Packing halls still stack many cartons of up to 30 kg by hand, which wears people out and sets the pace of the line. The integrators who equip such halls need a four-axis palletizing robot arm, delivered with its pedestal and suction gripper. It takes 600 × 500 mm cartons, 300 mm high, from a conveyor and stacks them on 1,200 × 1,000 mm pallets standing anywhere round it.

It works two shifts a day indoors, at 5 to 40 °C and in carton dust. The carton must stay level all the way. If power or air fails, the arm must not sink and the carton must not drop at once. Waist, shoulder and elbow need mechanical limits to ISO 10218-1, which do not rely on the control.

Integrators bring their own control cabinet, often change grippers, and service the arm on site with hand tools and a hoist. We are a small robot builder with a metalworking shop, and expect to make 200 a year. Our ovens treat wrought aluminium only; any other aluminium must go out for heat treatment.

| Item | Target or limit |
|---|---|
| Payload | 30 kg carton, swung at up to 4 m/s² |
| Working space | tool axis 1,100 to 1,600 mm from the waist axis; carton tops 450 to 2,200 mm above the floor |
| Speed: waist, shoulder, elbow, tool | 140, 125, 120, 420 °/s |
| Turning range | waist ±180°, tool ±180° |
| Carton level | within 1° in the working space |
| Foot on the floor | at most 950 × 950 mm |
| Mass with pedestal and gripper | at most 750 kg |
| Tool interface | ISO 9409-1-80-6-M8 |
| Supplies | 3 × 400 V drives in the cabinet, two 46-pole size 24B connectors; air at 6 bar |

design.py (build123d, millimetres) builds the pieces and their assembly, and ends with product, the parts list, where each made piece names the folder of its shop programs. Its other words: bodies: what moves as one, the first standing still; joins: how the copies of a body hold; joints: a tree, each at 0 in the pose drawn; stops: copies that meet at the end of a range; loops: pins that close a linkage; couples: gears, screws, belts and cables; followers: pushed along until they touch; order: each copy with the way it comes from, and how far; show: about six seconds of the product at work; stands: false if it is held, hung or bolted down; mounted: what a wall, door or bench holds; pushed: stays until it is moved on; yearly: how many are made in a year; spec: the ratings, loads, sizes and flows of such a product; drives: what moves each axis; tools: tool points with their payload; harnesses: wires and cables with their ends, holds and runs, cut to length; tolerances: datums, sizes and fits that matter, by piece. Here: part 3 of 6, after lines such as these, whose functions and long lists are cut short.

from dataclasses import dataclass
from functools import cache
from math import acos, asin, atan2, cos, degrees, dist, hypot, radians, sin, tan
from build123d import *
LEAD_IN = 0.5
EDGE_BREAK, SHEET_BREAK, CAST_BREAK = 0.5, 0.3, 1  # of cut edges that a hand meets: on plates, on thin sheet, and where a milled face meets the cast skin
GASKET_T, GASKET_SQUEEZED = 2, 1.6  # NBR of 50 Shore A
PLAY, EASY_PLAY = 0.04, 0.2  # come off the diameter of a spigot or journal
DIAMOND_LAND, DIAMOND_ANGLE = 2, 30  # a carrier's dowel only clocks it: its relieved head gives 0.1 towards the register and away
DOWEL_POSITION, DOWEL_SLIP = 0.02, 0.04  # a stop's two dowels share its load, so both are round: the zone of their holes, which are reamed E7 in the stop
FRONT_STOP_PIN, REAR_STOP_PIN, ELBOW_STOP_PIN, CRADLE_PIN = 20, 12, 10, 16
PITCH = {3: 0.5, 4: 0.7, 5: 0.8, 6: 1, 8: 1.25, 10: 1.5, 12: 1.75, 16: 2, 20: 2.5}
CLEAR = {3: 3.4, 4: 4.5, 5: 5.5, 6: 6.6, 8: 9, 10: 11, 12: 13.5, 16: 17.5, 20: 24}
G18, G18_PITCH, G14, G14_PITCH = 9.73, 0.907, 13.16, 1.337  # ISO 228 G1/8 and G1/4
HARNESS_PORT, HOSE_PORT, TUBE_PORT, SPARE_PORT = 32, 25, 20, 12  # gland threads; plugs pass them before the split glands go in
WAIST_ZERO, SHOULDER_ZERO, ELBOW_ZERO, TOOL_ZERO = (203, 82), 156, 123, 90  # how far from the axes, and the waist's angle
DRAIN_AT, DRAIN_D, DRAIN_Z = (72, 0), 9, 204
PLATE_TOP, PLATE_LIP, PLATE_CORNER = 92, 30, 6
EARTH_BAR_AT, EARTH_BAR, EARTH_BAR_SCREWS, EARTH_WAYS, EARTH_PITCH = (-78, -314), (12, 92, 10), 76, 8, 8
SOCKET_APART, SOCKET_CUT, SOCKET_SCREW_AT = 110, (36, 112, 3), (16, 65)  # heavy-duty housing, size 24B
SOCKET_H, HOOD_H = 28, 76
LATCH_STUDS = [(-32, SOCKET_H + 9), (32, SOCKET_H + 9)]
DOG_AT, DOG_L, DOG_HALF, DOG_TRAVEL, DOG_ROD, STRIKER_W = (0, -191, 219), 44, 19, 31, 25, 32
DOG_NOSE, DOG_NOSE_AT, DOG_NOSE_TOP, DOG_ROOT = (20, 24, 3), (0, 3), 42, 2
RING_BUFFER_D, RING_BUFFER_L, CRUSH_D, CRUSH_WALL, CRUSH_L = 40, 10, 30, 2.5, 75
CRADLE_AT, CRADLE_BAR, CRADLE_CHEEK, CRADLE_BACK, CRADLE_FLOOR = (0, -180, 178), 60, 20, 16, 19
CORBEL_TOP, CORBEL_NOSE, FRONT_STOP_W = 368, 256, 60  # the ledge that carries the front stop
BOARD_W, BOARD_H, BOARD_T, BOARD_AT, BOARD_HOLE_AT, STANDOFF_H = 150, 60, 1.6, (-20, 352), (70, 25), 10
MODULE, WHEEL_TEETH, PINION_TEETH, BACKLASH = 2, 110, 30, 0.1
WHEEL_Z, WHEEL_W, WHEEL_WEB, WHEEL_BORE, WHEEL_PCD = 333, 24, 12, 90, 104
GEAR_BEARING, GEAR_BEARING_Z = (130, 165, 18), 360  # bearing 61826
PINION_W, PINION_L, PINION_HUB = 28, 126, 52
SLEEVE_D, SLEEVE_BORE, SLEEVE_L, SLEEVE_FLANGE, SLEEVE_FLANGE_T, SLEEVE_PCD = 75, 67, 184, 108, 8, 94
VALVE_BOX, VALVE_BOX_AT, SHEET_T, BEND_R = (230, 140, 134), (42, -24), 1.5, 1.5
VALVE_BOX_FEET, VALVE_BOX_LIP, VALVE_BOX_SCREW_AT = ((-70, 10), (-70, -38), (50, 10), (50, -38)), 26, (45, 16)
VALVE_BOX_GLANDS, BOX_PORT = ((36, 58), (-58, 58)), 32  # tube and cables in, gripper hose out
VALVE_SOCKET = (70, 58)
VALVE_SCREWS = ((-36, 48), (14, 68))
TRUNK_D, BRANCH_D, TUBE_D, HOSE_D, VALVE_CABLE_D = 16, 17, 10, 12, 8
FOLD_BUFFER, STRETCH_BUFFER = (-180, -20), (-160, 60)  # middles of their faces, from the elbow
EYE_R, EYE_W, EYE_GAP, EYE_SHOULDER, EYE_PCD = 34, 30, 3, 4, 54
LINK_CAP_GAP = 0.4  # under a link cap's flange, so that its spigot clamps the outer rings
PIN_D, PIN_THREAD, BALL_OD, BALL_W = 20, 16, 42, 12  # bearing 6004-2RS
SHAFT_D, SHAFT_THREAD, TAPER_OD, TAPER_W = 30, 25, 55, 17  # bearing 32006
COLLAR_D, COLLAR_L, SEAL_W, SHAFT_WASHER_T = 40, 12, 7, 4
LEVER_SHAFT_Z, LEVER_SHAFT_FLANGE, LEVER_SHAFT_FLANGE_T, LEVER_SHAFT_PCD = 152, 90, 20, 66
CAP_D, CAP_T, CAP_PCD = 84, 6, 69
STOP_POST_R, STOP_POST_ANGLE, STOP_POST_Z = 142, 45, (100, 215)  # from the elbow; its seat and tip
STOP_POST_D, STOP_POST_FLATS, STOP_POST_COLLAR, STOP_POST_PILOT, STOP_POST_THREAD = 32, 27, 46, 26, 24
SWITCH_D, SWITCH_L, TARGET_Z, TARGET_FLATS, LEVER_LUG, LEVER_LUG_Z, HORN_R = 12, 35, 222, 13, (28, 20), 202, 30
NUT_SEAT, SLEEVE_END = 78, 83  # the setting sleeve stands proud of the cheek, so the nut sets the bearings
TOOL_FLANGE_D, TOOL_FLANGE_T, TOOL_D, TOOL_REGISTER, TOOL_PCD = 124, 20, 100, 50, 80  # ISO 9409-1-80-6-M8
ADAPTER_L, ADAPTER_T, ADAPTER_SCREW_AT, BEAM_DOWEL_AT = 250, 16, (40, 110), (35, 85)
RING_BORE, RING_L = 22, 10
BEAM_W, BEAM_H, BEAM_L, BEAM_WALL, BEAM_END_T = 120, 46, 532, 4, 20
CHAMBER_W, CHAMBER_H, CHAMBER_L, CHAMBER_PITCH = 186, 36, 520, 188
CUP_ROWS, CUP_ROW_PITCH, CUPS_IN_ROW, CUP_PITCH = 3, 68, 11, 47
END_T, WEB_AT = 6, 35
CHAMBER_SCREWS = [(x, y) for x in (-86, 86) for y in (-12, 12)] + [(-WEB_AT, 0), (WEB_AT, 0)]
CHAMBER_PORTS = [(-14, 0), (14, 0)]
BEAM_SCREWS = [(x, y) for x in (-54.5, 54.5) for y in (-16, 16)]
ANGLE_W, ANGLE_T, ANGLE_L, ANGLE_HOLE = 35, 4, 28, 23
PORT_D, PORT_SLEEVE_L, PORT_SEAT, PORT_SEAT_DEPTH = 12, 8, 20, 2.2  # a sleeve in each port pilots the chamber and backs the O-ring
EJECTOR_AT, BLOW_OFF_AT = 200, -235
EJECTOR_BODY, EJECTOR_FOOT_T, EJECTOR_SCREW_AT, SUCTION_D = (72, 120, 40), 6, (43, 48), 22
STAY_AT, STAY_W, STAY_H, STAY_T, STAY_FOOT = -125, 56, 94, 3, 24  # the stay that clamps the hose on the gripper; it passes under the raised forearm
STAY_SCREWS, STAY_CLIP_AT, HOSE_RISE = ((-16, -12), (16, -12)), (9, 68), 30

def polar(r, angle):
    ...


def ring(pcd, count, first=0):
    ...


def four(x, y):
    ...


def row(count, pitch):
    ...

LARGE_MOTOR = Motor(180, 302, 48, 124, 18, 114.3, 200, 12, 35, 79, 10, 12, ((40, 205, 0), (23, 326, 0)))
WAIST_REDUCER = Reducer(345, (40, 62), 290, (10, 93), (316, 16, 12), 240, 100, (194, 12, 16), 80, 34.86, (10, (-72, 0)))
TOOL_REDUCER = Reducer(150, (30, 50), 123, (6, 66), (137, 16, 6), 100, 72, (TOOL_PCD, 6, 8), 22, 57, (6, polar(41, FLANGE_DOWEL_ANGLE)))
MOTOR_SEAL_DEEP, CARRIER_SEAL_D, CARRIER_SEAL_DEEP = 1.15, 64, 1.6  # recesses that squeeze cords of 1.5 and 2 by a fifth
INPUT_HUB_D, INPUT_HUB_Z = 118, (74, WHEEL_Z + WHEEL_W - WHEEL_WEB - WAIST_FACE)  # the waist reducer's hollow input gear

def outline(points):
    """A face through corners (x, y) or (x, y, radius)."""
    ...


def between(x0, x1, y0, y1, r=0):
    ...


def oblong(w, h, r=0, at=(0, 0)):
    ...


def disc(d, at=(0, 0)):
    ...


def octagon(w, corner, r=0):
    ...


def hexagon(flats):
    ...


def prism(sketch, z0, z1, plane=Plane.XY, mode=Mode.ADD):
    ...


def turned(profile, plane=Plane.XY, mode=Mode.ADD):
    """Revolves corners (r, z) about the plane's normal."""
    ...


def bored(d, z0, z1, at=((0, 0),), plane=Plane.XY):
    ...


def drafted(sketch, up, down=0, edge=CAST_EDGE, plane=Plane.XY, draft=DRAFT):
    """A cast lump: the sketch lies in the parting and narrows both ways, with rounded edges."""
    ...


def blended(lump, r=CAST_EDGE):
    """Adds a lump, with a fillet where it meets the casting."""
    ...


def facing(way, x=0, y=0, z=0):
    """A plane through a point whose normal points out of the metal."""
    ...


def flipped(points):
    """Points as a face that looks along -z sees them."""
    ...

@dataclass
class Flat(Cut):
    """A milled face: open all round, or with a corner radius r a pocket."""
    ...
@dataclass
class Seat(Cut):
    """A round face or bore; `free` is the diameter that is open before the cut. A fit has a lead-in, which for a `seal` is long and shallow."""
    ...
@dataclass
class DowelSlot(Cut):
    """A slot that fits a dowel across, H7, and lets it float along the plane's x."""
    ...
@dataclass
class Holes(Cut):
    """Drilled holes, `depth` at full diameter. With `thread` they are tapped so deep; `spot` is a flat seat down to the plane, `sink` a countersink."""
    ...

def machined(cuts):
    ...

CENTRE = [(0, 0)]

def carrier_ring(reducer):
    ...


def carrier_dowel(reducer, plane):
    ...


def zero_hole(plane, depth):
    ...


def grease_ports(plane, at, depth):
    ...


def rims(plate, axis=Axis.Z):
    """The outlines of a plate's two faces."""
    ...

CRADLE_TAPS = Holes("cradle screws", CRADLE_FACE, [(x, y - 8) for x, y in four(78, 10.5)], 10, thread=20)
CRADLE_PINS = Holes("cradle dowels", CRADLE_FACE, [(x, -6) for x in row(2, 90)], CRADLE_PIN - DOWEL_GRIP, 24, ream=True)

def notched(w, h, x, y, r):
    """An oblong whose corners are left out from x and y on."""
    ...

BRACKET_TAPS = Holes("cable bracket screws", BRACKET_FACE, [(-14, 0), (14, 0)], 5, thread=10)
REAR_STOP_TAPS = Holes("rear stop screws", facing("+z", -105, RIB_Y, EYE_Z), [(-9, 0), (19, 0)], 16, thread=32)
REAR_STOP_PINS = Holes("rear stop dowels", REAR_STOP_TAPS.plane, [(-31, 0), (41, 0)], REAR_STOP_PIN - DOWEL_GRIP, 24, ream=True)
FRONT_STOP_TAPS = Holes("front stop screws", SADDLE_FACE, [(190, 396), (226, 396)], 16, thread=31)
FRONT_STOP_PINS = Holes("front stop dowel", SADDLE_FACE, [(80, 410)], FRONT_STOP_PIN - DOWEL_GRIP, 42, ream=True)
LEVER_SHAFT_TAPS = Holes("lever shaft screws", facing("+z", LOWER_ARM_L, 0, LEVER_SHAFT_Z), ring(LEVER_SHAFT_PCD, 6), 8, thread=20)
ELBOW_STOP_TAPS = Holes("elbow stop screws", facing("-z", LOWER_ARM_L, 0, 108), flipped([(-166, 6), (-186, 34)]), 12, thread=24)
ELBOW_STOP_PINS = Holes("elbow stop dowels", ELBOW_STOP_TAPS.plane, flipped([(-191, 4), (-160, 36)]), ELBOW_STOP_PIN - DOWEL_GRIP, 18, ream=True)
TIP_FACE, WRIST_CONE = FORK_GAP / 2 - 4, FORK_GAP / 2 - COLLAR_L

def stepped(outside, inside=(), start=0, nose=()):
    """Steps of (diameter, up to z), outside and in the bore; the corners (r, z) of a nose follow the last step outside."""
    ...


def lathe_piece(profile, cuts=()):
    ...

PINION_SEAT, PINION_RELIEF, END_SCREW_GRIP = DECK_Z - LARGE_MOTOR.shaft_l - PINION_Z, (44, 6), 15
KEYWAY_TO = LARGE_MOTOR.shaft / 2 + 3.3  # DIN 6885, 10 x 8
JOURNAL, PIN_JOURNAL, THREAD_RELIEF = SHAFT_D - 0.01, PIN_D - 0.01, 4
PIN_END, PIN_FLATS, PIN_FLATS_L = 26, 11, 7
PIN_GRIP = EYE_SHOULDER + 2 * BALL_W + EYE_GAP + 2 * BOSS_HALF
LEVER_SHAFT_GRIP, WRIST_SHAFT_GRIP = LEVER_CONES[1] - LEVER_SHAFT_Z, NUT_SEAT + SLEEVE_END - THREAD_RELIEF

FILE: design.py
def threaded_end(journal, grip, d, pitch, length):
    return [(journal, grip - 2), (d - 1.5 * pitch, grip - 2 + THREAD_RELIEF), (d, grip + length)]


SLEEVE_PILOT, SLEEVE_GROOVE, SLEEVE_GROOVE_Z = WAIST_REDUCER.bore - EASY_PLAY, 76.8, (3.5, 6.3)
SEAL_LEAD = (70.5, 8)  # 15 degrees, for the lip of a DIN 3760 seal
SLEEVE = stepped([(SLEEVE_FLANGE, 0), *zip((SLEEVE_PILOT, SLEEVE_GROOVE), SLEEVE_GROOVE_Z), (SLEEVE_PILOT, 10), (SLEEVE_D, SLEEVE_L - SEAL_LEAD[1])], [(SLEEVE_BORE, SLEEVE_L)], -SLEEVE_FLANGE_T,
                 [(SEAL_LEAD[0] / 2, SLEEVE_L)])
WHEEL_JOURNAL, WHEEL_SHOULDER = GEAR_BEARING[0] + 0.01, GEAR_BEARING_Z - WHEEL_Z  # k5
WHEEL_L = WHEEL_SHOULDER + GEAR_BEARING[2]
WHEEL = stepped([(MODULE * (WHEEL_TEETH + 2), WHEEL_W), (139, WHEEL_SHOULDER), (WHEEL_JOURNAL, WHEEL_L)], [(196, WHEEL_W - WHEEL_WEB), (WHEEL_BORE, WHEEL_W), (117, WHEEL_L)])
PINION = stepped([(MODULE * (PINION_TEETH + 2), PINION_W), (PINION_HUB, PINION_L)], [(20, PINION_SEAT - END_SCREW_GRIP), (CLEAR[12], PINION_SEAT), (LARGE_MOTOR.shaft, PINION_L)])
LINK_PIN = stepped([(26, 0), *threaded_end(PIN_JOURNAL, PIN_GRIP, PIN_THREAD, 2, PIN_END)], start=-4)
LINK_SPACER = stepped([(26, EYE_GAP + EYE_SHOULDER)], [(PIN_D + 0.1, EYE_GAP + EYE_SHOULDER)])
LINK_CAP = stepped([(BALL_OD - 0.1, LINK_CAP_GAP), (2 * EYE_R - 3, CAP_T)], [(36, 3), (0, CAP_T)], EYE_SHOULDER + 2 * BALL_W - EYE_W)
PIVOT_CAP = stepped([(TAPER_OD - 0.1, 0), (CAP_D, CAP_T)], start=-2)
COLLAR = stepped([(COLLAR_D, COLLAR_L)], [(SHAFT_D + PLAY, COLLAR_L)])
SETTING_SLEEVE_L = SLEEVE_END - WRIST_CONE
SETTING_SLEEVE = stepped([(COLLAR_D - PLAY, SETTING_SLEEVE_L)], [(SHAFT_D + PLAY, SETTING_SLEEVE_L)])
LEVER_SHAFT = stepped([(LEVER_SHAFT_FLANGE - EASY_PLAY / 2, LEVER_SHAFT_FLANGE_T), *threaded_end(JOURNAL, LEVER_SHAFT_GRIP, SHAFT_THREAD, 1.5, 16)])
WRIST_SHAFT = stepped([(40, 0), *threaded_end(JOURNAL, WRIST_SHAFT_GRIP, SHAFT_THREAD, 1.5, 16)], start=-8)
TOOL_FLANGE = stepped([(TOOL_D, 3), (TOOL_FLANGE_D, TOOL_FLANGE_T + 4)], [(TOOL_REGISTER, 6), (0, TOOL_FLANGE_T - CARRIER_SEAL_DEEP), (CARRIER_SEAL_D, TOOL_FLANGE_T), (TOOL_REDUCER.carrier, TOOL_FLANGE_T + 4)])
CENTRING_RING = stepped([(TOOL_REGISTER - PLAY, RING_L / 2)], [(RING_BORE, RING_L / 2)], -RING_L / 2)
STOP_POST_L = STOP_POST_Z[1] - STOP_POST_Z[0]
STOP_POST = stepped([(DOG_ROD - EASY_PLAY, RING_BUFFER_L + 1 - STOP_POST_L), (STOP_POST_D, -10), (STOP_POST_COLLAR, 0), *threaded_end(STOP_POST_PILOT - EASY_PLAY / 2, 8, STOP_POST_THREAD, 1.5, 24)],
                    start=-STOP_POST_L)
STOP_POST_CUTS = [*[Flat("spanner flat", facing(way, side * STOP_POST_FLATS / 2, 0, -STOP_POST_L), STOP_POST_D, 56) for way, side in (("+x", 1), ("-x", -1))],
                  Holes("switch and its lead", facing("-z", z=-STOP_POST_L), CENTRE, SWITCH_D, STOP_POST_L + 34, thread=SWITCH_L + 3, pitch=1)]
SPANNER_FLATS = [Flat("spanner flat", facing(way, side * PIN_FLATS / 2, 0, PIN_GRIP + PIN_END), 24, 2 * PIN_FLATS_L) for way, side in (("+x", 1), ("-x", -1))]
SPANNER_HOLES = Holes("holes for a pin spanner", facing("-z", z=-8), ring(26, 2), 5, 5)
SLEEVE_HOLES = Holes("screws", facing("-z", z=-SLEEVE_FLANGE_T), ring(SLEEVE_PCD, 4, 45), CLEAR[5], SLEEVE_FLANGE_T + 1)
WHEEL_HOLES = Holes("screws", facing("+z", z=WHEEL_W), ring(WHEEL_PCD, 6), CLEAR[6], WHEEL_WEB + 1)
LINK_CAP_HOLES = Holes("screws", facing("+z", z=CAP_T), ring(EYE_PCD, 4, 45), CLEAR[4], CAP_T + 1, sink=9)
CAP_HOLES = Holes("screws", facing("+z", z=CAP_T), ring(CAP_PCD, 4, 45), CLEAR[5], CAP_T + 1, sink=11.2)
LEVER_SHAFT_HOLES = Holes("screws", facing("+z", z=11), LEVER_SHAFT_TAPS.at, CLEAR[8], 12, spot=15, above=10)
LEVER_SHAFT_BORE = Holes("way to the elbow's drain plug", facing("+z", z=LEVER_SHAFT_GRIP + 16), CENTRE, 12, LEVER_SHAFT_GRIP + 17)
TOOL_FLANGE_HOLES = Holes("carrier screws", facing("-z", z=10), four(*carrier_ring(TOOL_REDUCER)[0]), CLEAR[8], 11, spot=14, above=11)
TOOL_TAPS = Holes("tool screws", facing("-z"), ring(TOOL_PCD, 6), 8, thread=TOOL_FLANGE_T + 3, depth=TOOL_FLANGE_T + 6)
TOOL_DOWEL, SECOND_DOWEL = [(0, TOOL_PCD / 2)], [(0, -42)]
TOOL_CARRIER_DOWEL, TOOL_DRAIN = carrier_dowel(TOOL_REDUCER, facing("+z", z=TOOL_FLANGE_T)), grease_ports(facing("-z", z=6), CENTRE, 17)
TOOL_FLANGE_CUTS = [TOOL_FLANGE_HOLES, TOOL_TAPS, TOOL_DRAIN, TOOL_CARRIER_DOWEL, Holes("dowel", facing("-z"), flipped(TOOL_DOWEL), 8, 14, ream=True),
                    Holes("second dowel", facing("-z"), flipped(SECOND_DOWEL), 6, 10, ream=True)]
ADAPTER_HOLES = Holes("tool screws", facing("-z", z=-7), TOOL_TAPS.at, CLEAR[8], 8, spot=15, above=10)
ADAPTER_SCREWS = Holes("beam screws", facing("+z"), four(*ADAPTER_SCREW_AT), CLEAR[8], ADAPTER_T + 1)
BEAM_DOWELS = four(*BEAM_DOWEL_AT)[::2]
ADAPTER_SLOT = DowelSlot("dowel slot", Plane((*BEAM_DOWELS[1], 0), (*BEAM_DOWEL_AT, 0), (0, 0, 1)), 8, ADAPTER_T + 0.5)  # it points at the other dowel, so any gripper fits
ADAPTER_CUTS = [Seat("ring seat", facing("+z"), TOOL_REGISTER, RING_L / 2, free=RING_BORE, fit=True), ADAPTER_SCREWS, zero_hole(facing("+z", y=TOOL_ZERO), ADAPTER_T + 2),
                Holes("dowels", facing("+z"), TOOL_DOWEL + BEAM_DOWELS[:1], 8, ADAPTER_T + 2, ream=True), ADAPTER_SLOT, ADAPTER_HOLES]

def gear_outline(teeth):
    """Involute teeth of 20 degrees, one centred on +x."""
    pitch_r = MODULE * teeth / 2
    base_r, root_r, tip_r = pitch_r * cos(radians(20)), pitch_r - 1.25 * MODULE, pitch_r + MODULE + 0.1

    def half(r):
        lean = acos(base_r / max(r, base_r))
        return 90 / teeth + (tan(radians(20)) - radians(20) - tan(lean) + lean - BACKLASH / 2 / pitch_r) / radians(1)

    foot, edges = max(root_r, base_r), []
    radii = (foot, (foot + tip_r) / 2, tip_r)
    for k in range(teeth):
        mid = 360 * k / teeth
        rising, falling = [polar(r, mid - half(r)) for r in radii], [polar(r, mid + half(r)) for r in radii[::-1]]
        gap = [falling[-1], polar(root_r, mid + half(foot)), polar(root_r, mid + 360 / teeth - half(foot)), polar(foot, mid + 360 / teeth - half(foot))]
        edges += [Edge.make_three_point_arc(*rising), Edge.make_line(rising[-1], falling[0]), Edge.make_three_point_arc(*falling)]
        edges += [Edge.make_line(a, b) for a, b in zip(gap, gap[1:]) if a != b]
    return Face(Wire(edges))


def make_centre_gear():
    with BuildPart() as gear:
        turned(WHEEL)
        prism(gear_outline(WHEEL_TEETH), -1, WHEEL_L + 1, mode=Mode.INTERSECT)
        machined([WHEEL_HOLES])
    return gear.part


def make_waist_pinion():
    relief, width = PINION_RELIEF
    with BuildPart() as teeth:
        prism(gear_outline(PINION_TEETH), -1, PINION_L + 1)
    with BuildPart() as pinion:
        turned(PINION)
        add(teeth.part, mode=Mode.INTERSECT)
        bored(relief, PINION_SEAT, PINION_SEAT + width)
        prism(between(0, KEYWAY_TO, -LARGE_MOTOR.key / 2, LARGE_MOTOR.key / 2), PINION_SEAT + width, PINION_L, mode=Mode.SUBTRACT)
    return pinion.part


def make_cable_sleeve():
    return lathe_piece(SLEEVE, [SLEEVE_HOLES])


def make_link_pin():
    return lathe_piece(LINK_PIN, SPANNER_FLATS)


def make_link_spacer():
    return lathe_piece(LINK_SPACER)


def make_link_cap():
    return lathe_piece(LINK_CAP, [LINK_CAP_HOLES])


def make_pivot_cap():
    return lathe_piece(PIVOT_CAP, [CAP_HOLES])


def make_seal_collar():
    return lathe_piece(COLLAR)


def make_setting_sleeve():
    return lathe_piece(SETTING_SLEEVE)


def make_lever_shaft():
    return lathe_piece(LEVER_SHAFT, [LEVER_SHAFT_HOLES, LEVER_SHAFT_BORE])


def make_wrist_shaft():
    return lathe_piece(WRIST_SHAFT, [SPANNER_HOLES])


def make_stop_post():
    return lathe_piece(STOP_POST, STOP_POST_CUTS)


def make_tool_flange():
    return lathe_piece(TOOL_FLANGE, TOOL_FLANGE_CUTS)


def make_centring_ring():
    return lathe_piece(CENTRING_RING)


def adapter_blank():
    with BuildPart() as plate:
        prism(oblong(BEAM_W, ADAPTER_L, 12), -ADAPTER_T, 0)
        bored(RING_BORE, -ADAPTER_T, 0)
    return plate.part


def make_gripper_adapter():
    """It stays on the flange; the gripper comes off whole, by four screws that stand clear of the wrist."""
    with BuildPart() as plate:
        add(adapter_blank())
        machined(ADAPTER_CUTS)
    return plate.part


# ---------------------------------------------------------------- Stop blocks: section, length, screw holes, dowel holes, buffer threads
# A drive's peak torque and the loaded arm's weight put 57 kN on the front stop, 28 kN on the rear one and 23 kN on the elbow's. The front block is a lever
# that lies on the turret's ledge, in its buffer's plane: 80 kN on the ledge and 23 kN on the dowel in its tail. Dowels carry the other two blocks, and the
# screws only hold them down. A crash at full speed crushes buffer and block, which are then renewed.
BUFFER_D, BUFFER_H, BUFFER_STUD = 40, 10, 8
REAR_STOP = ([(-42, 0), (53, 0), (53, 40), (23, 70), (-42, 70)], 106,
             Holes("screws", facing("+y", 0, 37, 20), [(-x, y) for x, y in REAR_STOP_TAPS.at], CLEAR[16], 38, spot=26, above=34),
             Holes("dowels", facing("-y", z=20), REAR_STOP_PINS.at, REAR_STOP_PIN + DOWEL_SLIP, 22, ream=True),
             Holes("buffer", Plane((38, 55, 85), (0, 0, 1), (1, 1, 0)), CENTRE, BUFFER_STUD, thread=13))
FRONT_STOP = ([(60, 394), (154, 394, 12), (170, CORBEL_TOP), (CORBEL_NOSE - 4, CORBEL_TOP), (321, 391), (321, 417), (270, 417, 40), (170, 426), (60, 426)], FRONT_STOP_W,
              Holes("screws", facing("+z", z=38), FRONT_STOP_TAPS.at, CLEAR[16], 39, spot=26, above=23),
              Holes("dowel", facing("-z"), flipped(FRONT_STOP_PINS.at), FRONT_STOP_PIN, 32, ream=True),
              Holes("buffer", facing("+y", 300, 417, FRONT_STOP_W / 2), CENTRE, BUFFER_STUD, thread=13))
FOLD_FACE, STRETCH_FACE = -FOLD_BUFFER[1] - BUFFER_H, BUFFER_H - STRETCH_BUFFER[1]
ELBOW_STOP = ([(-202, STRETCH_FACE), (-139, STRETCH_FACE), (-153, FOLD_FACE), (-202, FOLD_FACE)], 46,
              Holes("screws", facing("+z", z=34), ELBOW_STOP_TAPS.at, CLEAR[12], 35, spot=20, above=13),
              Holes("dowels", facing("-z"), flipped(ELBOW_STOP_PINS.at), ELBOW_STOP_PIN + DOWEL_SLIP, 17, ream=True),
              *[Holes("buffer", facing(way, at[0], y, 26), CENTRE, BUFFER_STUD, thread=13) for way, at, y in (("+y", FOLD_BUFFER, FOLD_FACE), ("-y", STRETCH_BUFFER, STRETCH_FACE))])


def stop_block(corners, length, *holes):
    with BuildPart() as block:
        prism(outline(corners), 0, length)
        machined(holes)
    return block.part


def make_rear_stop():
    return stop_block(*REAR_STOP)


def make_front_stop():
    return stop_block(*FRONT_STOP)


def make_elbow_stop():
    return stop_block(*ELBOW_STOP)


# ---------------------------------------------------------------- Waist stop
DOG_GAP = DOG_L + 2 * (DOG_TRAVEL + RING_BUFFER_L + CRUSH_L)
CRADLE_L, ROD_AT = DOG_GAP + 2 * CRADLE_CHEEK, (DOG_AT[1] - CRADLE_AT[1], DOG_AT[2] - CRADLE_AT[2])
TRACK_BACK, ROD_SCREW_AT = CRADLE_BAR / 2 - CRADLE_BACK, (DOG_GAP + CRADLE_CHEEK) / 2
CRADLE_HOLES = Holes("screws", facing("+z", z=CRADLE_FLOOR - 10.5), CRADLE_TAPS.at, CLEAR[10], 10, spot=17, above=11)
CRADLE_CUTS = [Flat("dog's track", facing("+z", 0, TRACK_BACK - CRADLE_BAR / 2, CRADLE_FLOOR), DOG_GAP, CRADLE_BAR, 9, CRADLE_BAR - CRADLE_FLOOR), CRADLE_HOLES,
               Holes("dowels", facing("+z", z=CRADLE_FLOOR), CRADLE_PINS.at, CRADLE_PIN + DOWEL_SLIP, CRADLE_FLOOR + 2, ream=True)]
ROD_SCREW_TAP = Holes("rod screw", facing("-y", ROD_SCREW_AT, -CRADLE_BAR / 2, ROD_AT[1]), CENTRE, 8, thread=48)
CRADLE_JIG_HOLES = [*[Holes("rod", facing(way, side * CRADLE_L / 2, *ROD_AT), CENTRE, DOG_ROD, CRADLE_CHEEK + 1) for way, side in (("+x", 1), ("-x", -1))],
                    Holes("way for the rod screw", ROD_SCREW_TAP.plane, CENTRE, CLEAR[8], 20), ROD_SCREW_TAP]
ROD_HOLE = Holes("rod screw", facing("-x", -DOG_ROD / 2, 0, ROD_SCREW_AT), CENTRE, CLEAR[8], DOG_ROD + 1)
DOG_MIDDLE = (0, TRACK_BACK - 0.5 - ROD_AT[0] - DOG_L / 2)  # the cradle's back keeps the dog upright
DOG_BORE = Holes("bore", facing("+x", DOG_L / 2), CENTRE, DOG_ROD, DOG_L + 1)
CRUSH_HOLE = Holes("start of the first fold", facing("+x", CRUSH_D / 2), CENTRE, 8, CRUSH_D + 1)


def make_dog_cradle():
    with BuildPart() as cradle:
        prism(oblong(CRADLE_L, CRADLE_BAR), 0, CRADLE_BAR)
        chamfer(cradle.edges(), EDGE_BREAK)
        machined([*CRADLE_CUTS, *CRADLE_JIG_HOLES])
    return cradle.part


def make_dog_pin():
    with BuildPart() as rod:
        prism(disc(DOG_ROD - EASY_PLAY), -CRADLE_L / 2, CRADLE_L / 2)
        machined([ROD_HOLE])
    return rod.part


def make_waist_dog():
    with BuildPart() as dog:
        prism(oblong(DOG_L, DOG_L, 0, DOG_MIDDLE), -DOG_HALF, DOG_HALF)
        blended(Solid.extrude(oblong(*DOG_NOSE, DOG_NOSE_AT), (0, 0, DOG_NOSE_TOP)), DOG_ROOT)
        machined([DOG_BORE])
    return dog.part


def make_crush_tube():
    with BuildPart() as piece:
        prism(disc(CRUSH_D), -CRUSH_L / 2, CRUSH_L / 2)
        bored(CRUSH_D - 2 * CRUSH_WALL, -CRUSH_L / 2, CRUSH_L / 2)
        machined([CRUSH_HOLE])
    return piece.part


# ---------------------------------------------------------------- Folded sheet
BRACKET_W, BRACKET_UP, BRACKET_DOWN, BRACKET_L, BRACKET_CLIP_AT = 60, 21, 8, 94, (17.5, 82)
TRAY_H, TRAY_END, HOOD_HEM = VALVE_BOX[2] - SHEET_T, VALVE_BOX[0] / 2 - SHEET_T, 3
GLAND_HOLE, CLINCH_HOLE, VENT_AT, BLANK_AT, VENT_D = BOX_PORT + 0.5, 5.4, (-15, 78), (12, 72), SPARE_PORT + 0.5
HOOD_SCREWS = [(y, VALVE_BOX_SCREW_AT[1]) for y in row(2, 2 * VALVE_BOX_SCREW_AT[0])]


def channel(half, back, tips):
    """The section of a sheet folded to a U, by its outside sizes."""
    t, r = SHEET_T, BEND_R
    inner = back + (t if tips > back else -t)
    return outline([(-half, tips), (-half, back, r + t), (half, back, r + t), (half, tips), (half - t, tips), (half - t, inner, r), (t - half, inner, r), (t - half, tips)])


def make_cable_bracket():
    t, r = SHEET_T, BEND_R
    with BuildPart() as bracket:
        side = [(-BRACKET_DOWN, 0), (BRACKET_UP - t, 0, r), (BRACKET_UP - t, -BRACKET_L), (BRACKET_UP, -BRACKET_L), (BRACKET_UP, t, r + t), (-BRACKET_DOWN, t)]
        prism(outline(side), -BRACKET_W / 2, BRACKET_W / 2, Plane.YZ)
        bored(CLEAR[6], -BRACKET_UP, 0, flipped([BRACKET_CLIP_AT]), Plane.XZ)
        bored(CLEAR[5], 0, t, BRACKET_TAPS.at)
    return bracket.part


def make_hose_stay():
    t = STAY_T
    with BuildPart() as stay:
        prism(outline([(-STAY_FOOT, 0), (t, 0, 2 * t), (t, STAY_H), (0, STAY_H), (0, t, t), (-STAY_FOOT, t)]), -STAY_W / 2, STAY_W / 2, Plane.YZ)
        fillet(stay.edges().filter_by(Axis.Y).group_by(Axis.Z)[-1], PLATE_CORNER)
        bored(CLEAR[6], 0, t, STAY_SCREWS)
        bored(CLEAR[6], -t, 0, [STAY_CLIP_AT], Plane.XZ)
    return stay.part


def tray_wall():
    return between(0.5 - TRAY_END, TRAY_END - 0.5, SHEET_T + BEND_R + 2, TRAY_H, 2)


def make_valve_box():
    half, fold = VALVE_BOX[1] / 2, SHEET_T + BEND_R
    with BuildPart() as tray:
        for y in (-half, half - SHEET_T):
            prism(tray_wall(), y, y + SHEET_T, Plane.XZ)
        chamfer(rims(tray, Axis.Y), SHEET_BREAK)
        prism(channel(half, 0, VALVE_BOX_LIP), fold + 1 - TRAY_END, TRAY_END - fold - 1, Plane.YZ)
        prism(channel(TRAY_END, 0, VALVE_BOX_LIP), fold + 1 - half, half - fold - 1, Plane.XZ)
        bored(CLEAR[6], 0, SHEET_T, VALVE_BOX_FEET)
        bored(CLINCH_HOLE, -TRAY_END, TRAY_END, HOOD_SCREWS, Plane.YZ)
        bored(CLEAR[4], 0, half, VALVE_SCREWS, Plane.XZ)
        bored(GLAND_HOLE, -half, 0, VALVE_BOX_GLANDS, Plane.XZ)
    return tray.part


def hood_section():
    return channel(VALVE_BOX[0] / 2, VALVE_BOX[2], HOOD_HEM)


def make_valve_box_hood():
    length, width, _ = VALVE_BOX
    with BuildPart() as hood:
        prism(hood_section(), -width / 2, width / 2, Plane.XZ)
        chamfer(rims(hood, Axis.Y) + hood.edges().filter_by(Axis.Y).group_by(Axis.Z)[0].sort_by(Axis.X)[::3], SHEET_BREAK)
        bored(CLEAR[4], -length, length, HOOD_SCREWS, Plane.YZ)
        bored(VENT_D, 0, length, [VENT_AT, BLANK_AT], Plane.YZ)
    return hood.part


CELL_X, CELL_Y, HOLDER_PEGS = -4, 12, ((2.75, -6), (49.2, 6))  # plus pins and fixing holes of the AA holders


def make_battery_board():
    with BuildPart() as board:
        prism(oblong(BOARD_W, BOARD_H), 0, BOARD_T)
        bored(3.2, 0, BOARD_T, four(*BOARD_HOLE_AT))
        bored(2.6, 0, BOARD_T, [(CELL_X - x, side * CELL_Y + y) for side in (-1, 1) for x, y in HOLDER_PEGS])
    return board.part


# ---------------------------------------------------------------- Gripper: the profiles run along z, y is up
CHAMBER_CELLS = [(x0, x1, 5.5 - CHAMBER_H / 2, CHAMBER_H / 2 - 4) for x0, x1 in ((-80, -WEB_AT - 6), (6 - WEB_AT, WEB_AT - 6), (WEB_AT + 6, 80))]
BEAM_CELLS = [(x0, x1, BEAM_WALL - BEAM_H / 2, BEAM_H / 2 - roof) for x0, x1, roof in ((-50, -20, 14), (-16, 16, 6), (20, 50, 14))]
STRIP_W, STRIP_T = 9, 3
CHAMBER_SECTION = [(side * x, side * y) for side in (1, -1) for x, y in (
    (CHAMBER_W / 2, -CHAMBER_H / 2), (CHAMBER_W / 2, -STRIP_W / 2), (CHAMBER_W / 2 - STRIP_T, -STRIP_W / 2 - 1),
    (CHAMBER_W / 2 - STRIP_T, STRIP_W / 2 + 1), (CHAMBER_W / 2, STRIP_W / 2), (CHAMBER_W / 2, CHAMBER_H / 2))]
STRIP_SECTION = [(0, 0.1 - STRIP_W / 2), (0, STRIP_W / 2 - 0.1), (-STRIP_T, STRIP_W / 2 + 0.9), (-STRIP_T, -0.9 - STRIP_W / 2)]
CUP_LINES, CHAMBERS_AT = row(CUP_ROWS, CUP_ROW_PITCH), row(3, CHAMBER_PITCH)
CUP_TAPS = Holes("cups", facing("-y", y=-CHAMBER_H / 2), [(x, z) for x in CUP_LINES for z in row(CUPS_IN_ROW, CUP_PITCH)], G18, thread=9, pitch=G18_PITCH)
ANGLES_AT = four(WEB_AT, BEAM_W / 2 + ANGLE_HOLE)
STAY_TAPS = [(-WEB_AT, STAY_AT + x) for x, _ in STAY_SCREWS]  # blind, in a web; all three chambers have them
CHAMBER_CUTS = [CUP_TAPS, Holes("vacuum ports", facing("+y", y=CHAMBER_H / 2 - PORT_SEAT_DEPTH), [(x, 0) for x in CUP_LINES], PORT_D + 0.5, 5, spot=PORT_SEAT, above=3),
                Holes("angle and stay screws", facing("+y", y=CHAMBER_H / 2), ANGLES_AT + STAY_TAPS, 6, thread=14),
                *[Holes("end plate screws", facing(way, z=side * CHAMBER_L / 2), CHAMBER_SCREWS, 5, thread=12) for way, side in (("+z", 1), ("-z", -1))]]
BEAM_TOP = facing("+y", y=BEAM_H / 2)
BEAM_PORTS = Holes("vacuum ports", facing("-y", y=-BEAM_H / 2), [(0, z + u) for z in CHAMBERS_AT for u in CUP_LINES], PORT_D, 7, ream=True)
EJECTOR_TAPS = Holes("ejector screws", BEAM_TOP, [(x, y - EJECTOR_AT) for x, y in four(*EJECTOR_SCREW_AT)], 6, thread=17)
BEAM_CUTS = [Holes("adapter screws", BEAM_TOP, ADAPTER_SCREWS.at, 8, thread=17), Holes("dowels", BEAM_TOP, BEAM_DOWELS, 8, 17, ream=True),
             Holes("suction port", BEAM_TOP, [(0, -EJECTOR_AT)], SUCTION_D, 8), EJECTOR_TAPS,
             Holes("blow-off port", BEAM_TOP, [(0, -BLOW_OFF_AT)], G14, thread=10, pitch=G14_PITCH), BEAM_PORTS,
             *[Holes("angle screws", facing(way, side * BEAM_W / 2), [(0, z + u) for z in CHAMBERS_AT for u in (-WEB_AT, WEB_AT)], 6, thread=14) for way, side in (("+x", 1), ("-x", -1))],
             *[Holes("end plate screws", facing(way, z=side * BEAM_L / 2), BEAM_SCREWS, 5, thread=12) for way, side in (("+z", 1), ("-z", -1))]]
END_PORT_TAPS = Holes("spare ports", facing("+z", z=END_T), CHAMBER_PORTS, 10, thread=END_T + 3, pitch=1)
BEAM_END_HOLES = Holes("screws", facing("+z", z=BEAM_END_T), BEAM_SCREWS, CLEAR[5], BEAM_END_T + 1)
SPARE_TAPS = Holes("spare mounting holes", BEAM_END_HOLES.plane, [(x, 0) for x in row(5, 13)], 4, thread=8)
BEAM_END_PORTS = [Holes("spare port", facing(way, side * BEAM_W / 2, 0, BEAM_END_T / 2), CENTRE, 10, thread=10, pitch=1) for way, side in (("+x", 1), ("-x", -1))]
ANGLE_HOLES = [Holes("screw", facing("-y", ANGLE_HOLE), CENTRE, CLEAR[6], ANGLE_T + 1), Holes("screw", facing("-x", 0, ANGLE_HOLE), CENTRE, CLEAR[6], ANGLE_T + 1)]


def profile_piece(corners, cells, length, cuts=()):
    with BuildPart() as piece:
        prism(outline(corners), -length / 2, length / 2)
        for cell in cells:
            prism(between(*cell, 2), -length / 2, length / 2, mode=Mode.SUBTRACT)
        machined(cuts)
    return piece.part


def make_suction_chamber():
    return profile_piece(CHAMBER_SECTION, CHAMBER_CELLS, CHAMBER_L, CHAMBER_CUTS)


def make_gripper_beam():
    return profile_piece(four(BEAM_W / 2, BEAM_H / 2), BEAM_CELLS, BEAM_L, BEAM_CUTS)


def make_slot_strip():
    return profile_piece(STRIP_SECTION, [], CHAMBER_L)


def make_gripper_angle():
    return profile_piece([(0, 0), (ANGLE_W, 0), (ANGLE_W, ANGLE_T), (ANGLE_T, ANGLE_T), (ANGLE_T, ANGLE_W), (0, ANGLE_W)], [], ANGLE_L, ANGLE_HOLES)


def end_blank(w, h, t, screws, windows=()):
    with BuildPart() as plate:
        prism(oblong(w, h, 1), 0, t)
        bored(CLEAR[5], 0, t, screws)
        for x0, x1, *_ in windows:
            prism(between(x0 + 1, x1 - 1, 6 - h / 2, h / 2 - 6, 2), 0, t, mode=Mode.SUBTRACT)
    return plate.part


def make_chamber_end():
    with BuildPart() as plate:
        add(end_blank(CHAMBER_W, CHAMBER_H, END_T, CHAMBER_SCREWS))
        machined([END_PORT_TAPS])
    return plate.part


def make_chamber_gasket():
    return end_blank(CHAMBER_W, CHAMBER_H, GASKET_T, CHAMBER_SCREWS, CHAMBER_CELLS)


def make_beam_end():
    with BuildPart() as block:
        prism(oblong(BEAM_W, BEAM_H), 0, BEAM_END_T)
        machined([BEAM_END_HOLES, SPARE_TAPS, *BEAM_END_PORTS])
    return block.part


def make_beam_gasket():
    return end_blank(BEAM_W, BEAM_H, GASKET_T, BEAM_SCREWS, BEAM_CELLS)


# ---------------------------------------------------------------- Bought drives
RUN = 0.05  # between the fixed and the turning part of a bought unit
SOCKET_BASE, SOCKET_L = 3, 16


def rotor_outline(m, gap):
    """Shaft, magnet stack, brake disc and encoder disc."""
    r, steps = m.shaft / 2 + gap, [(0.26, 0.12, 0.66), (0.3, 0.8, 0.84)]
    bulges = [p for size, a, b in steps for p in ((r, a * m.length - gap), (size * m.frame + gap, a * m.length - gap), (size * m.frame + gap, b * m.length + gap), (r, b * m.length + gap))]
    top = m.length + m.cap / 2
    return [(0, -m.shaft_l), (r - 1, -m.shaft_l), (r, 1 - m.shaft_l), *bulges, (r, top - gap), (m.cap_d / 3 + gap, top - gap), (m.cap_d / 3 + gap, top + 3 + gap), (0, top + 3 + gap)]


@cache
def make_motor(m):
    corner, shield, stator = polar(m.pcd / 2, 45)[0] - 0.75 * m.screw - 2, m.flange_t + 20, 0.76 * m.length
    with BuildPart() as motor:
        prism(octagon(m.frame, m.frame / 22), 0, m.flange_t)
        prism(notched(m.frame - 2, m.frame - 2, corner - 1, corner - 1, 3), m.flange_t, m.length)
        for z0, z1 in ((m.flange_t, shield), (shield + 2, stator), (stator + 2, m.length)):  # end shield, stator and brake housings
            prism(notched(m.frame, m.frame, corner, corner, 3), z0, z1)
        for turn in range(0, 360, 90):  # flutes
            for y in (*row(2, 1.1 * corner), *row(2, 1.5 * corner)):
                prism(Rot(0, 0, turn) * oblong(3, corner / 12, 0, (m.frame / 2, y)), shield + 2, stator, mode=Mode.SUBTRACT)
        for face, width in ((facing("+x"), 0.8), (facing("+y"), 0.4)):  # rating plates
            prism(oblong(width * corner, m.frame / 3, 1, (0, shield + m.frame / 4)), m.frame / 2, m.frame / 2 + 0.5, face)
        prism(disc(m.spigot - PLAY), -3, 0)
        add(drafted(octagon(m.cap_d, m.cap_d / 4, 8), m.cap, edge=4, plane=Plane.XY.offset(m.length)))
        for d, z, y in m.sockets:
            prism(oblong(d + 8, d + 8, 3, (y, z)), m.cap_d / 3 + 2, m.frame / 2 + SOCKET_BASE, Plane.YZ)
            prism(disc(d, (y, z)), m.frame / 2, m.frame / 2 + SOCKET_BASE + SOCKET_L, Plane.YZ)
        bored(CLEAR[m.screw], 0, m.flange_t, ring(m.pcd, 4, 45))
        turned(rotor_outline(m, RUN), mode=Mode.SUBTRACT)
    return motor.part


@cache
def make_rotor(m):
    with BuildPart() as rotor:
        turned(rotor_outline(m, 0))
        prism(between(m.shaft / 3, m.shaft / 2 + 0.3 * m.key, -m.key / 2, m.key / 2), 8 - m.shaft_l, -8)  # parallel key
        bored(m.end_screw, -m.shaft_l, 2.5 * m.end_screw - m.shaft_l)
    return rotor.part


def plug_outlet(d):
    return 1.4 * d, 0, 20 + 0.7 * d


@cache
def make_motor_plug(d):
    reach, _, high = plug_outlet(d)
    with BuildPart() as plug:
        turned(stepped([(d + 7, 19)], start=1))
        with BuildLine(Plane.XZ) as path:
            FilletPolyline((0, 17), (0, high), (reach - 12, high), radius=0.62 * d)
        sweep(Pos(0, 0, 17) * disc(d), path.line)
        turned(stepped([(d + 3, reach)], start=reach - 12), facing("+x", z=high))
        bored(d, 0, SOCKET_L)
    return plug.part


def main_bearings(r, gap):
    """The carrier's outside, waisted between the two angular-contact races."""
    a, (z0, z1) = r.carrier / 2 - PLAY / 2 + gap, r.case_z
    return [(a, z0 + 8), (a - 8, z0 + 16), (a - 8, z1 - 16), (a, z1 - 8)]


def o_ring_at(r):
    return r.flange_z[1] + 9


def make_reducer_case(r):
    (z0, z1), (f0, f1), pilot, groove = r.case_z, r.flange_z, (r.pilot - PLAY) / 2, o_ring_at(r)
    races, (pcd, count, d) = main_bearings(r, RUN), r.case_screws
    with BuildPart() as case:
        turned([(races[0][0], z0), (pilot, z0), (pilot, f0), (r.flange / 2, f0), (r.flange / 2, f1), (pilot, f1), (pilot, groove - 2), (r.pilot / 2 - 2.5, groove - 2),
                (r.pilot / 2 - 2.5, groove + 2), (pilot, groove + 2), (pilot, z1 - 1), (pilot - 1, z1), (races[0][0], z1), *races[::-1]])
        bored(CLEAR[d], f0, f1, ring(pcd, count, 180 / count))
    return case.part


def input_outline(r, gap):
    """The input gear where it runs in the carrier."""
    if r is WAIST_REDUCER:
        a, z = INPUT_HUB_D / 2 + gap, INPUT_HUB_Z[0]
        return [(a + 6, z - gap), (a + 6, z + 14 + gap), (a, z + 14 + gap), (a, r.length)]
    a = r.bore / 2 + gap
    return [(a, 8 - gap), (a, r.length)]


def make_reducer_carrier(r):
    races, room, d = main_bearings(r, 0), input_outline(r, RUN), r.carrier_screws[2]
    with BuildPart() as carrier:
        turned([(r.bore / 2, 0), (races[0][0] - 1, 0), (races[0][0], 1), *races, (races[0][0], r.length), *room[::-1], (r.bore / 2, room[0][1])])
        bored(d, 0, 1.75 * d, carrier_ring(r))
        bored(r.dowel[0], 0, r.dowel[0] + 2, [r.dowel[1]])
        if r is WAIST_REDUCER:
            machined([Seat("sleeve bore", facing("-z"), r.bore, 10, fit=True, seal=True)])
            bored(5, 0, 12, SLEEVE_HOLES.at)
            bored(DRAIN_D, 0, r.length, [DRAIN_AT])
    return carrier.part


def make_waist_input():
    room, bore, top = input_outline(WAIST_REDUCER, 0), WAIST_REDUCER.bore / 2, INPUT_HUB_Z[1]
    with BuildPart() as hub:
        turned([(bore, room[0][1]), *room[:-1], (INPUT_HUB_D / 2, top), ((WHEEL_BORE - PLAY) / 2, top), ((WHEEL_BORE - PLAY) / 2, top + 8), (bore, top + 8)])
        bored(6, top - 16, top, WHEEL_HOLES.at)
    return hub.part


def make_input_gear(r, m, motor_z):
    room, seat, sleeve = input_outline(r, 0), motor_z - m.shaft_l, m.shaft / 2 + 7
    with BuildPart() as gear:
        turned([(0, 8), *room[:-1], (r.bore / 2, r.length + 2), (sleeve, r.length + 6), (sleeve, motor_z - 6), (0, motor_z - 6)])
        bored(1.5 * m.end_screw + 2, 0, seat - END_SCREW_GRIP)
        bored(CLEAR[m.end_screw], 0, seat)
        bored(m.shaft, seat, motor_z)
        prism(between(0, m.shaft / 2 + 0.3 * m.key + 0.3, -m.key / 2, m.key / 2), seat, motor_z, mode=Mode.SUBTRACT)
    return gear.part


# ---------------------------------------------------------------- Standard parts
CAP_HEADS = {3: (5.5, 2.5), 4: (7, 3), 5: (8.5, 4), 6: (10, 5), 8: (13, 6), 10: (16, 8), 12: (18, 10), 16: (24, 14)}  # ISO 4762: head, key
BUTTON_HEADS, SUNK_HEADS = {4: (7.6, 2.5), 6: (10.5, 4)}, {4: (8.96, 2.5), 5: (11.2, 3)}
CLIP_W, CLIP_BAND, CLIP_LINER, CLIP_BEND, CLIP_HOLE, CLIP_WIDE, CLIP_T = 15, 1, 1.8, 1.5, 6.4, 17.4, 2.2
CLIPS = {10: (14.5, 5.65, 284), 16: (17.5, 7.3, 293)}  # bundle: from its axis to the screw, straight run and arc of the liner
EYE_BOLT_D, EYE_BOLT_L, EYE_BOLT_COLLAR, EYE_BOLT_E, EYE_BOLT_OUTER, EYE_BOLT_INNER, EYE_BOLT_H = 20, 30, 40, 14, 72, 40, 71  # DIN 580
GLAND_THREAD = 8


@cache
def make_screw(standard, d, length):
    head, key = {"ISO4762": CAP_HEADS, "ISO7380": BUTTON_HEADS, "ISO10642": SUNK_HEADS}[standard][d]
    r, a = d / 2, head / 2
    crown = {"ISO4762": [(r, 0), (a, 0), (a, 0.9 * d), (a - 0.1 * d, d)], "ISO7380": [(r, 0), (a, 0), (a, 0.08 * d), (0.7 * a, 0.55 * d, 0.3 * d)],
             "ISO10642": [(r, r - a), (a, 0)]}[standard]
    top = crown[-1][1]
    with BuildPart() as screw:
        turned([(0, -length), (0.8 * r, -length), (r, 0.2 * r - length), *crown, (0, top)])
        prism(hexagon(key), top - 0.4 * d, top, mode=Mode.SUBTRACT)
    return screw.part


def make_switch_target():  # ISO 4017 M8 x 12
    with BuildPart() as screw:
        turned([(0, -12), (3.2, -12), (4, -11.2), (4, 0), (0, 0)])
        prism(hexagon(TARGET_FLATS), 0, 5.3)
    return screw.part


def make_limit_switch():
    return lathe_piece(stepped([(SWITCH_D, 0)], start=-SWITCH_L))


def make_nut(d, flats, height, insert=0):
    with BuildPart() as nut:
        prism(hexagon(flats), 0, height)
        if insert:
            turned(stepped([(flats - 1.5, height + insert)], start=height - 1))
        bored(d, 0, height + insert)
    return nut.part


def make_shaft_nut():  # GUK 25 x 1.5
    with BuildPart() as nut:
        turned(stepped([(38, 7), (34, 10.5)], [(SHAFT_THREAD, 10.5)]))
        for turn in range(0, 360, 90):
            prism(Rot(0, 0, turn) * between(17.2, 20, -2.5, 2.5), 0, 7, mode=Mode.SUBTRACT)
    return nut.part


def make_ring(bore, outside, width):
    with BuildPart() as washer:
        prism(disc(outside), 0, width)
        bored(bore, 0, width)
    return washer.part


def make_clinch_nut():
    return lathe_piece([(2, -0.9), (CLINCH_HOLE / 2, -0.9), (CLINCH_HOLE / 2, 0), (3.95, 0), (3.95, 2), (2, 2)])


def make_dowel(d, length):
    r = d / 2
    return lathe_piece([(0, 0), (r - LEAD_IN, 0), (r, 2 * LEAD_IN), (r, length - 2 * LEAD_IN), (r - LEAD_IN, length), (0, length)])

def make_diamond_pin(d, length):
    """A round shank to press in, and a head that is relieved to two lands, which look along y."""
    r, head, neck = d / 2, (d - PLAY) / 2, length / 2
    waist = DIAMOND_LAND / 2 + head * cos(asin(DIAMOND_LAND / 2 / head)) * tan(radians(DIAMOND_ANGLE))
    tip = waist / tan(radians(DIAMOND_ANGLE))
    with BuildPart() as pin:
        turned([(0, neck), (head, neck), (head, length - 2 * LEAD_IN), (head - LEAD_IN, length), (0, length)])
        prism(outline([(waist, 0), (0, tip), (-waist, 0), (0, -tip)]), neck, length, mode=Mode.INTERSECT)
        turned([(0, 0), (r - LEAD_IN, 0), (r, 2 * LEAD_IN), (r, neck), (0, neck)])
    return pin.part


def make_o_ring(bore, cord):
    with BuildPart() as seal:
        Torus((bore + cord) / 2, cord / 2)
    return seal.part


def make_shaft_seal(d, outside, w):
    r, a = d / 2, outside / 2
    return lathe_piece([(r + 0.22 * w, 0), (a, 0), (a, 0.9 * w), (a - 0.5, w), (a - 2.2, w), (a - 2.2, 0.28 * w), (r + 0.36 * w, 0.28 * w), (r + 0.36 * w, 0.95 * w), (r + 0.23 * w, 0.95 * w), (r, 0.72 * w)])


def ball_track(bore, outside, w, gap):
    """Where the two rings of a ball bearing part; the balls are drawn as one with the inner ring."""
    r, ball = (2 * bore + outside) / 6 + gap, (outside - bore) / 5
    return [(r, 0), (r, 0.2 * w), (r + ball, 0.35 * w), (r + ball, 0.65 * w), (r, 0.8 * w), (r, w)]


def make_inner_ring(bore, outside, w):
    return lathe_piece([(bore / 2, w), (bore / 2, 0), *ball_track(bore, outside, w, 0)])


def make_outer_ring(bore, outside, w):
    return lathe_piece([(outside / 2, w), (outside / 2, 0), *ball_track(bore, outside, w, RUN)])


def make_taper_cup():
    return lathe_piece([(22.5, 0), (TAPER_OD / 2 - 1, 0), (TAPER_OD / 2, 1), (TAPER_OD / 2, 13), (25.75, 13)])


def make_taper_cone():
    return lathe_piece([(SHAFT_D / 2, 0), (18.5, 0), (23 - RUN, 2), (25.5 - RUN, 12), (21.5, 14), (21.5, TAPER_W), (SHAFT_D / 2, TAPER_W)])


def make_eye_bolt():
    wire = (EYE_BOLT_OUTER - EYE_BOLT_INNER) / 2
    with BuildPart() as bolt:
        prism(disc(EYE_BOLT_D), -EYE_BOLT_L, 0)
        chamfer(bolt.faces().sort_by(Axis.Z)[0].edges(), 0.6 * PITCH[EYE_BOLT_D])
        prism(disc(EYE_BOLT_COLLAR), 0, 0.45 * EYE_BOLT_E)
        with Locations((0, 0, 0.45 * EYE_BOLT_E)):
            Cone(0.49 * EYE_BOLT_COLLAR, 0.28 * wire, 0.55 * EYE_BOLT_E, align=(Align.CENTER, Align.CENTER, Align.MIN))
        with Locations(Location((0, 0, EYE_BOLT_H - EYE_BOLT_OUTER / 2), (90, 0, 0))):
            Torus((EYE_BOLT_OUTER - wire) / 2, wire / 2)
    return bolt.part


def make_screw_plug():  # DIN 908 M10x1
    with BuildPart() as plug:
        turned(stepped([(10, 0), (14, 3)], start=-8))
        prism(hexagon(5), -2, 3, mode=Mode.SUBTRACT)
    return plug.part


def make_grease_plug():
    with BuildPart() as plug:
        turned([(0, -8), (4.5, -8), (5, -7.5), (5, 0), (0, 0)])
        prism(hexagon(5), -4, 0, mode=Mode.SUBTRACT)
    return plug.part


def make_buffer():
    return lathe_piece([(0, -10), (BUFFER_STUD / 2, -10), (BUFFER_STUD / 2, 0), (BUFFER_D / 2, 0), (BUFFER_D / 2, BUFFER_H, 2), (0, BUFFER_H)])


def make_ring_buffer():
    return make_ring(DOG_ROD - 2 * EASY_PLAY, RING_BUFFER_D, RING_BUFFER_L)


def make_sleeve_bush():
    r = SLEEVE_BORE / 2
    return lathe_piece([(r - 2, -14), (r - LEAD_IN, -14), (r, -12), (r, 0), (r + 1.5, 0), (r + 1.5, 4, 1.5), (r - 4, 4, 3.9), (r - 4, -6)])


def make_port_sleeve():
    with BuildPart() as bush:
        prism(disc(PORT_D + 0.1), 0, PORT_SLEEVE_L)
        bored(PORT_D - 2, 0, PORT_SLEEVE_L)
        prism(between(0, PORT_D, -0.4, 0.4), 0, PORT_SLEEVE_L, mode=Mode.SUBTRACT)
    return bush.part


def make_earth_bar():
    w, length, h = EARTH_BAR
    with BuildPart() as bar:
        prism(oblong(w, length), 0, h)
        for y in row(EARTH_WAYS, EARTH_PITCH):  # a clamping screw for each wire
            prism(disc(6, (0, y)), h, h + 4)
        bored(4.5, -w / 2, w / 2, [(y, h / 2) for y in row(EARTH_WAYS, EARTH_PITCH)], Plane.YZ)
        bored(CLEAR[6], 0, h, [(0, y) for y in row(2, EARTH_BAR_SCREWS)])
    return bar.part


def gland_height(d):
    return 14 + 0.6 * d


def make_gland(d, *cables):
    """Each cable is a size, or a size and its offset in a twin insert."""
    top = gland_height(d)
    with BuildPart() as gland:
        turned([(0, -GLAND_THREAD), (d / 2, -GLAND_THREAD), (d / 2, 0), (d / 2 + 1, 0), (d / 2 + 1, top, 3), (0, top)])
        prism(hexagon(d + 4), 0, 5)
        prism(hexagon(d + 4), 10, top - 5)
        bored(d - 5, -GLAND_THREAD, 8)
        for size, x in (cable if isinstance(cable, tuple) else (cable, 0) for cable in cables):
            bored(size, 0, top, [(x, 0)])
    return gland.part


def clip_centre(d):
    return 0, 0, d / 2 + CLIP_LINER + CLIP_BAND


def make_clip_band(d):
    r, b, screw = d / 2 + CLIP_LINER + CLIP_BAND / 2, CLIP_BEND + CLIP_BAND / 2, CLIPS[d][0]
    loop, leg, end = r + CLIP_BAND / 2, CLIP_T - CLIP_BAND / 2, screw + CLIP_W / 2
    fall = degrees(asin((loop - leg - b) / (r + b)))
    knee = polar(r + b, fall)[0]
    with BuildPart() as band:
        with BuildLine(Plane.XZ) as path:
            Line((end, CLIP_BAND / 2), (0, CLIP_BAND / 2))
            CenterArc((0, loop), r, -90, -270 - fall)
            CenterArc((knee, leg + b), b, 180 - fall, 90 + fall)
            Line((knee, leg), (end, leg))
        with BuildSketch(Plane((end, 0, CLIP_BAND / 2), (0, 1, 0), (-1, 0, 0))):
            Rectangle(CLIP_W, CLIP_BAND)
        sweep(path=path.line)
        bored(CLIP_HOLE, -1, 5, [(screw, 0)])
        fillet(band.edges().filter_by(Axis.Z).group_by(Axis.X)[-1], 0.4 * CLIP_W)
    return band.part


def make_clip_liner(d):
    _, run, wrap = CLIPS[d]
    with BuildPart() as liner:
        with BuildSketch(Plane.YZ) as lips:
            with Locations((0, (CLIP_BAND + CLIP_LINER - 0.8) / 2)):
                Rectangle(CLIP_WIDE, CLIP_BAND + CLIP_LINER + 0.8)
            with Locations((0, CLIP_BAND / 2)):
                Rectangle(CLIP_W + 0.1, CLIP_BAND + 0.1, mode=Mode.SUBTRACT)
            with Locations((0, -0.5)):
                Rectangle(CLIP_W - 4, 1.2, mode=Mode.SUBTRACT)
        extrude(amount=run)
        revolve(lips.sketch, axis=Axis(clip_centre(d), (0, 1, 0)), revolution_arc=wrap)
        split(bisect_by=Plane.XY)
    return liner.part


def make_push_in_fitting(tube_d):
    with BuildPart() as fitting:
        turned(stepped([(G14, 0), (tube_d + 6.8, 24)], start=-7))
        prism(hexagon(tube_d + 7), 0, 5.5)
        bored(7, -7, 6)
        bored(tube_d + 0.2, 6, 24)
    return fitting.part


def make_vent():
    with BuildPart() as breather:
        turned(stepped([(12, 0), (20, 34), (15, 44)], [(6, 30), (0, 44)], -GLAND_THREAD))
        prism(hexagon(22), 0, 6)
    return breather.part


def make_blanking_plug():
    with BuildPart() as plug:
        turned(stepped([(SPARE_PORT, 0), (16, 4)], start=-GLAND_THREAD))
        prism(oblong(10, 1.6), 2, 4, mode=Mode.SUBTRACT)
    return plug.part


def make_standoff():
    flats, d, stud_l = 5.5, 3, 6
    with BuildPart() as standoff:
        prism(disc(1.18 * flats), 0, STANDOFF_H)
        chamfer(standoff.edges().filter_by(GeomType.CIRCLE), 0.08 * flats)
        prism(Rot(0, 0, 30) * hexagon(flats), 0, STANDOFF_H, mode=Mode.INTERSECT)
        bored(d, STANDOFF_H - stud_l, STANDOFF_H)
        prism(disc(d - 1.3 * PITCH[d]), -1.5 * PITCH[d], 0)
        prism(disc(d), -stud_l, -1.5 * PITCH[d])
        chamfer(standoff.edges().group_by(Axis.Z)[0], 0.6 * PITCH[d])
    return standoff.part


def make_panel_socket():
    with BuildPart() as socket:
        prism(oblong(44, 144, 4), 0, 4)
        prism(oblong(43, 120, 4), 4, SOCKET_H)
        prism(oblong(SOCKET_CUT[0] - 2, SOCKET_CUT[1] - 6, 3), -10, SOCKET_H + 14)
        for x in row(2, 46):  # locking levers
            prism(oblong(3, 84, 1, (x, 0)), 10, SOCKET_H + 16)
            bored(5, x - 1.5, x + 1.5, LATCH_STUDS, Plane.YZ)
        bored(CLEAR[4], 0, 4, four(*SOCKET_SCREW_AT))
    return socket.part


def make_plug_hood():
    top = SOCKET_H + HOOD_H
    with BuildPart() as hood:
        prism(outline([(-60, SOCKET_H), (60, SOCKET_H), (60, SOCKET_H + 22, 20), (52, top, 8), (-52, top, 8), (-60, SOCKET_H + 22, 20)]), -21.5, 21.5, Plane.YZ)
        for at in LATCH_STUDS:
            prism(disc(5, at), -26, 26, Plane.YZ)
        prism(hexagon(36), top, top + 7)
        turned(stepped([(32, top + 14), (37, top + 30)], start=top))
        prism(oblong(SOCKET_CUT[0] - 2, SOCKET_CUT[1] - 6, 3), SOCKET_H, SOCKET_H + 14, mode=Mode.SUBTRACT)
    return hood.part


VALVE_DEEP = 32


def make_solenoid_valve():
    """Its back lies on z = 0; x runs backwards along the box."""
    inlet, outlet, socket = [(-x, y) for x, y in (*VALVE_BOX_GLANDS, VALVE_SOCKET)]
    with BuildPart() as valve:
        prism(between(inlet[0] - 16, outlet[0] + 16, inlet[1] - 17, inlet[1] + 17, 2), 0, VALVE_DEEP)
        prism(between(socket[0] - 16, inlet[0] - 16, inlet[1] - 14, inlet[1] + 14), 2, VALVE_DEEP - 2)  # coil
        prism(disc(12, socket), VALVE_DEEP - 2, VALVE_DEEP + 8)
        bored(G14, 10, VALVE_DEEP, [inlet, outlet])
        bored(8, inlet[0], outlet[0], [(inlet[1], 15)], Plane.YZ)
        bored(4, 0, 8, [(-x, y) for x, y in VALVE_SCREWS])
    return valve.part


AIR_LEVEL, ELBOW_L, SILENCER_END = 20, 30, 60
EJECTOR_LEVEL, EJECTOR_INLET, EJECTOR_OUTLET = 22, 22, -14
EJECTOR_SOCKET = facing("+y", 0, EJECTOR_BODY[1] / 2 + 8, EJECTOR_LEVEL)


def make_ejector():  # its nozzles, valves and filter are left out
    w, length, h = EJECTOR_BODY
    with BuildPart() as ejector:
        prism(oblong(w + 28, length, 4), 0, EJECTOR_FOOT_T)
        prism(oblong(w, length, 4), 0, h)
        turned(stepped([(26, SILENCER_END)]), facing("+x", z=EJECTOR_LEVEL))
        prism(disc(12), -8, 0, EJECTOR_SOCKET)
        bored(SUCTION_D + 10, 0, PORT_SEAT_DEPTH)
        prism(disc(SUCTION_D + 2), 0, PORT_SEAT_DEPTH)
        bored(SUCTION_D, 0, EJECTOR_LEVEL + 10)
        bored(18, 0, SILENCER_END, [(0, EJECTOR_LEVEL)], Plane.YZ)
        ports = [(y, EJECTOR_LEVEL) for y in (EJECTOR_INLET, EJECTOR_OUTLET)]
        bored(G14, -w / 2, 10 - w / 2, ports, Plane.YZ)
        bored(7, -w / 2, -w / 4, ports, Plane.YZ)
        bored(8, -EJECTOR_INLET - 5, 5 - EJECTOR_OUTLET, [(-w / 4, EJECTOR_LEVEL)], Plane.XZ)
        bored(4, -w / 4, 0, [(0, EJECTOR_LEVEL)], Plane.YZ)
        bored(CLEAR[6], 0, EJECTOR_FOOT_T, four(*EJECTOR_SCREW_AT))
    return ejector.part


LOCK_WASHER_T, LUG_T = 0.7, 0.8


def make_lock_washer():  # DIN 6797 A 6.4
    with BuildPart() as washer:
        prism(disc(11), -LOCK_WASHER_T, 0)
        bored(6.4, -LOCK_WASHER_T, 0)
        bored(2, -LOCK_WASHER_T, 0, ring(11, 8))
    return washer.part


def make_elbow_fitting():
    with BuildPart() as elbow:
        turned(stepped([(G14, 0), (20, AIR_LEVEL + 11)], start=-7))
        prism(hexagon(21), 0, 6)
        turned(stepped([(18, ELBOW_L)]), facing("+x", z=AIR_LEVEL))
        bored(8, -7, AIR_LEVEL + 4)
        bored(7, 0, ELBOW_L, [(0, AIR_LEVEL)], Plane.YZ)
        bored(TUBE_D + 0.2, ELBOW_L - 16, ELBOW_L, [(0, AIR_LEVEL)], Plane.YZ)
    return elbow.part
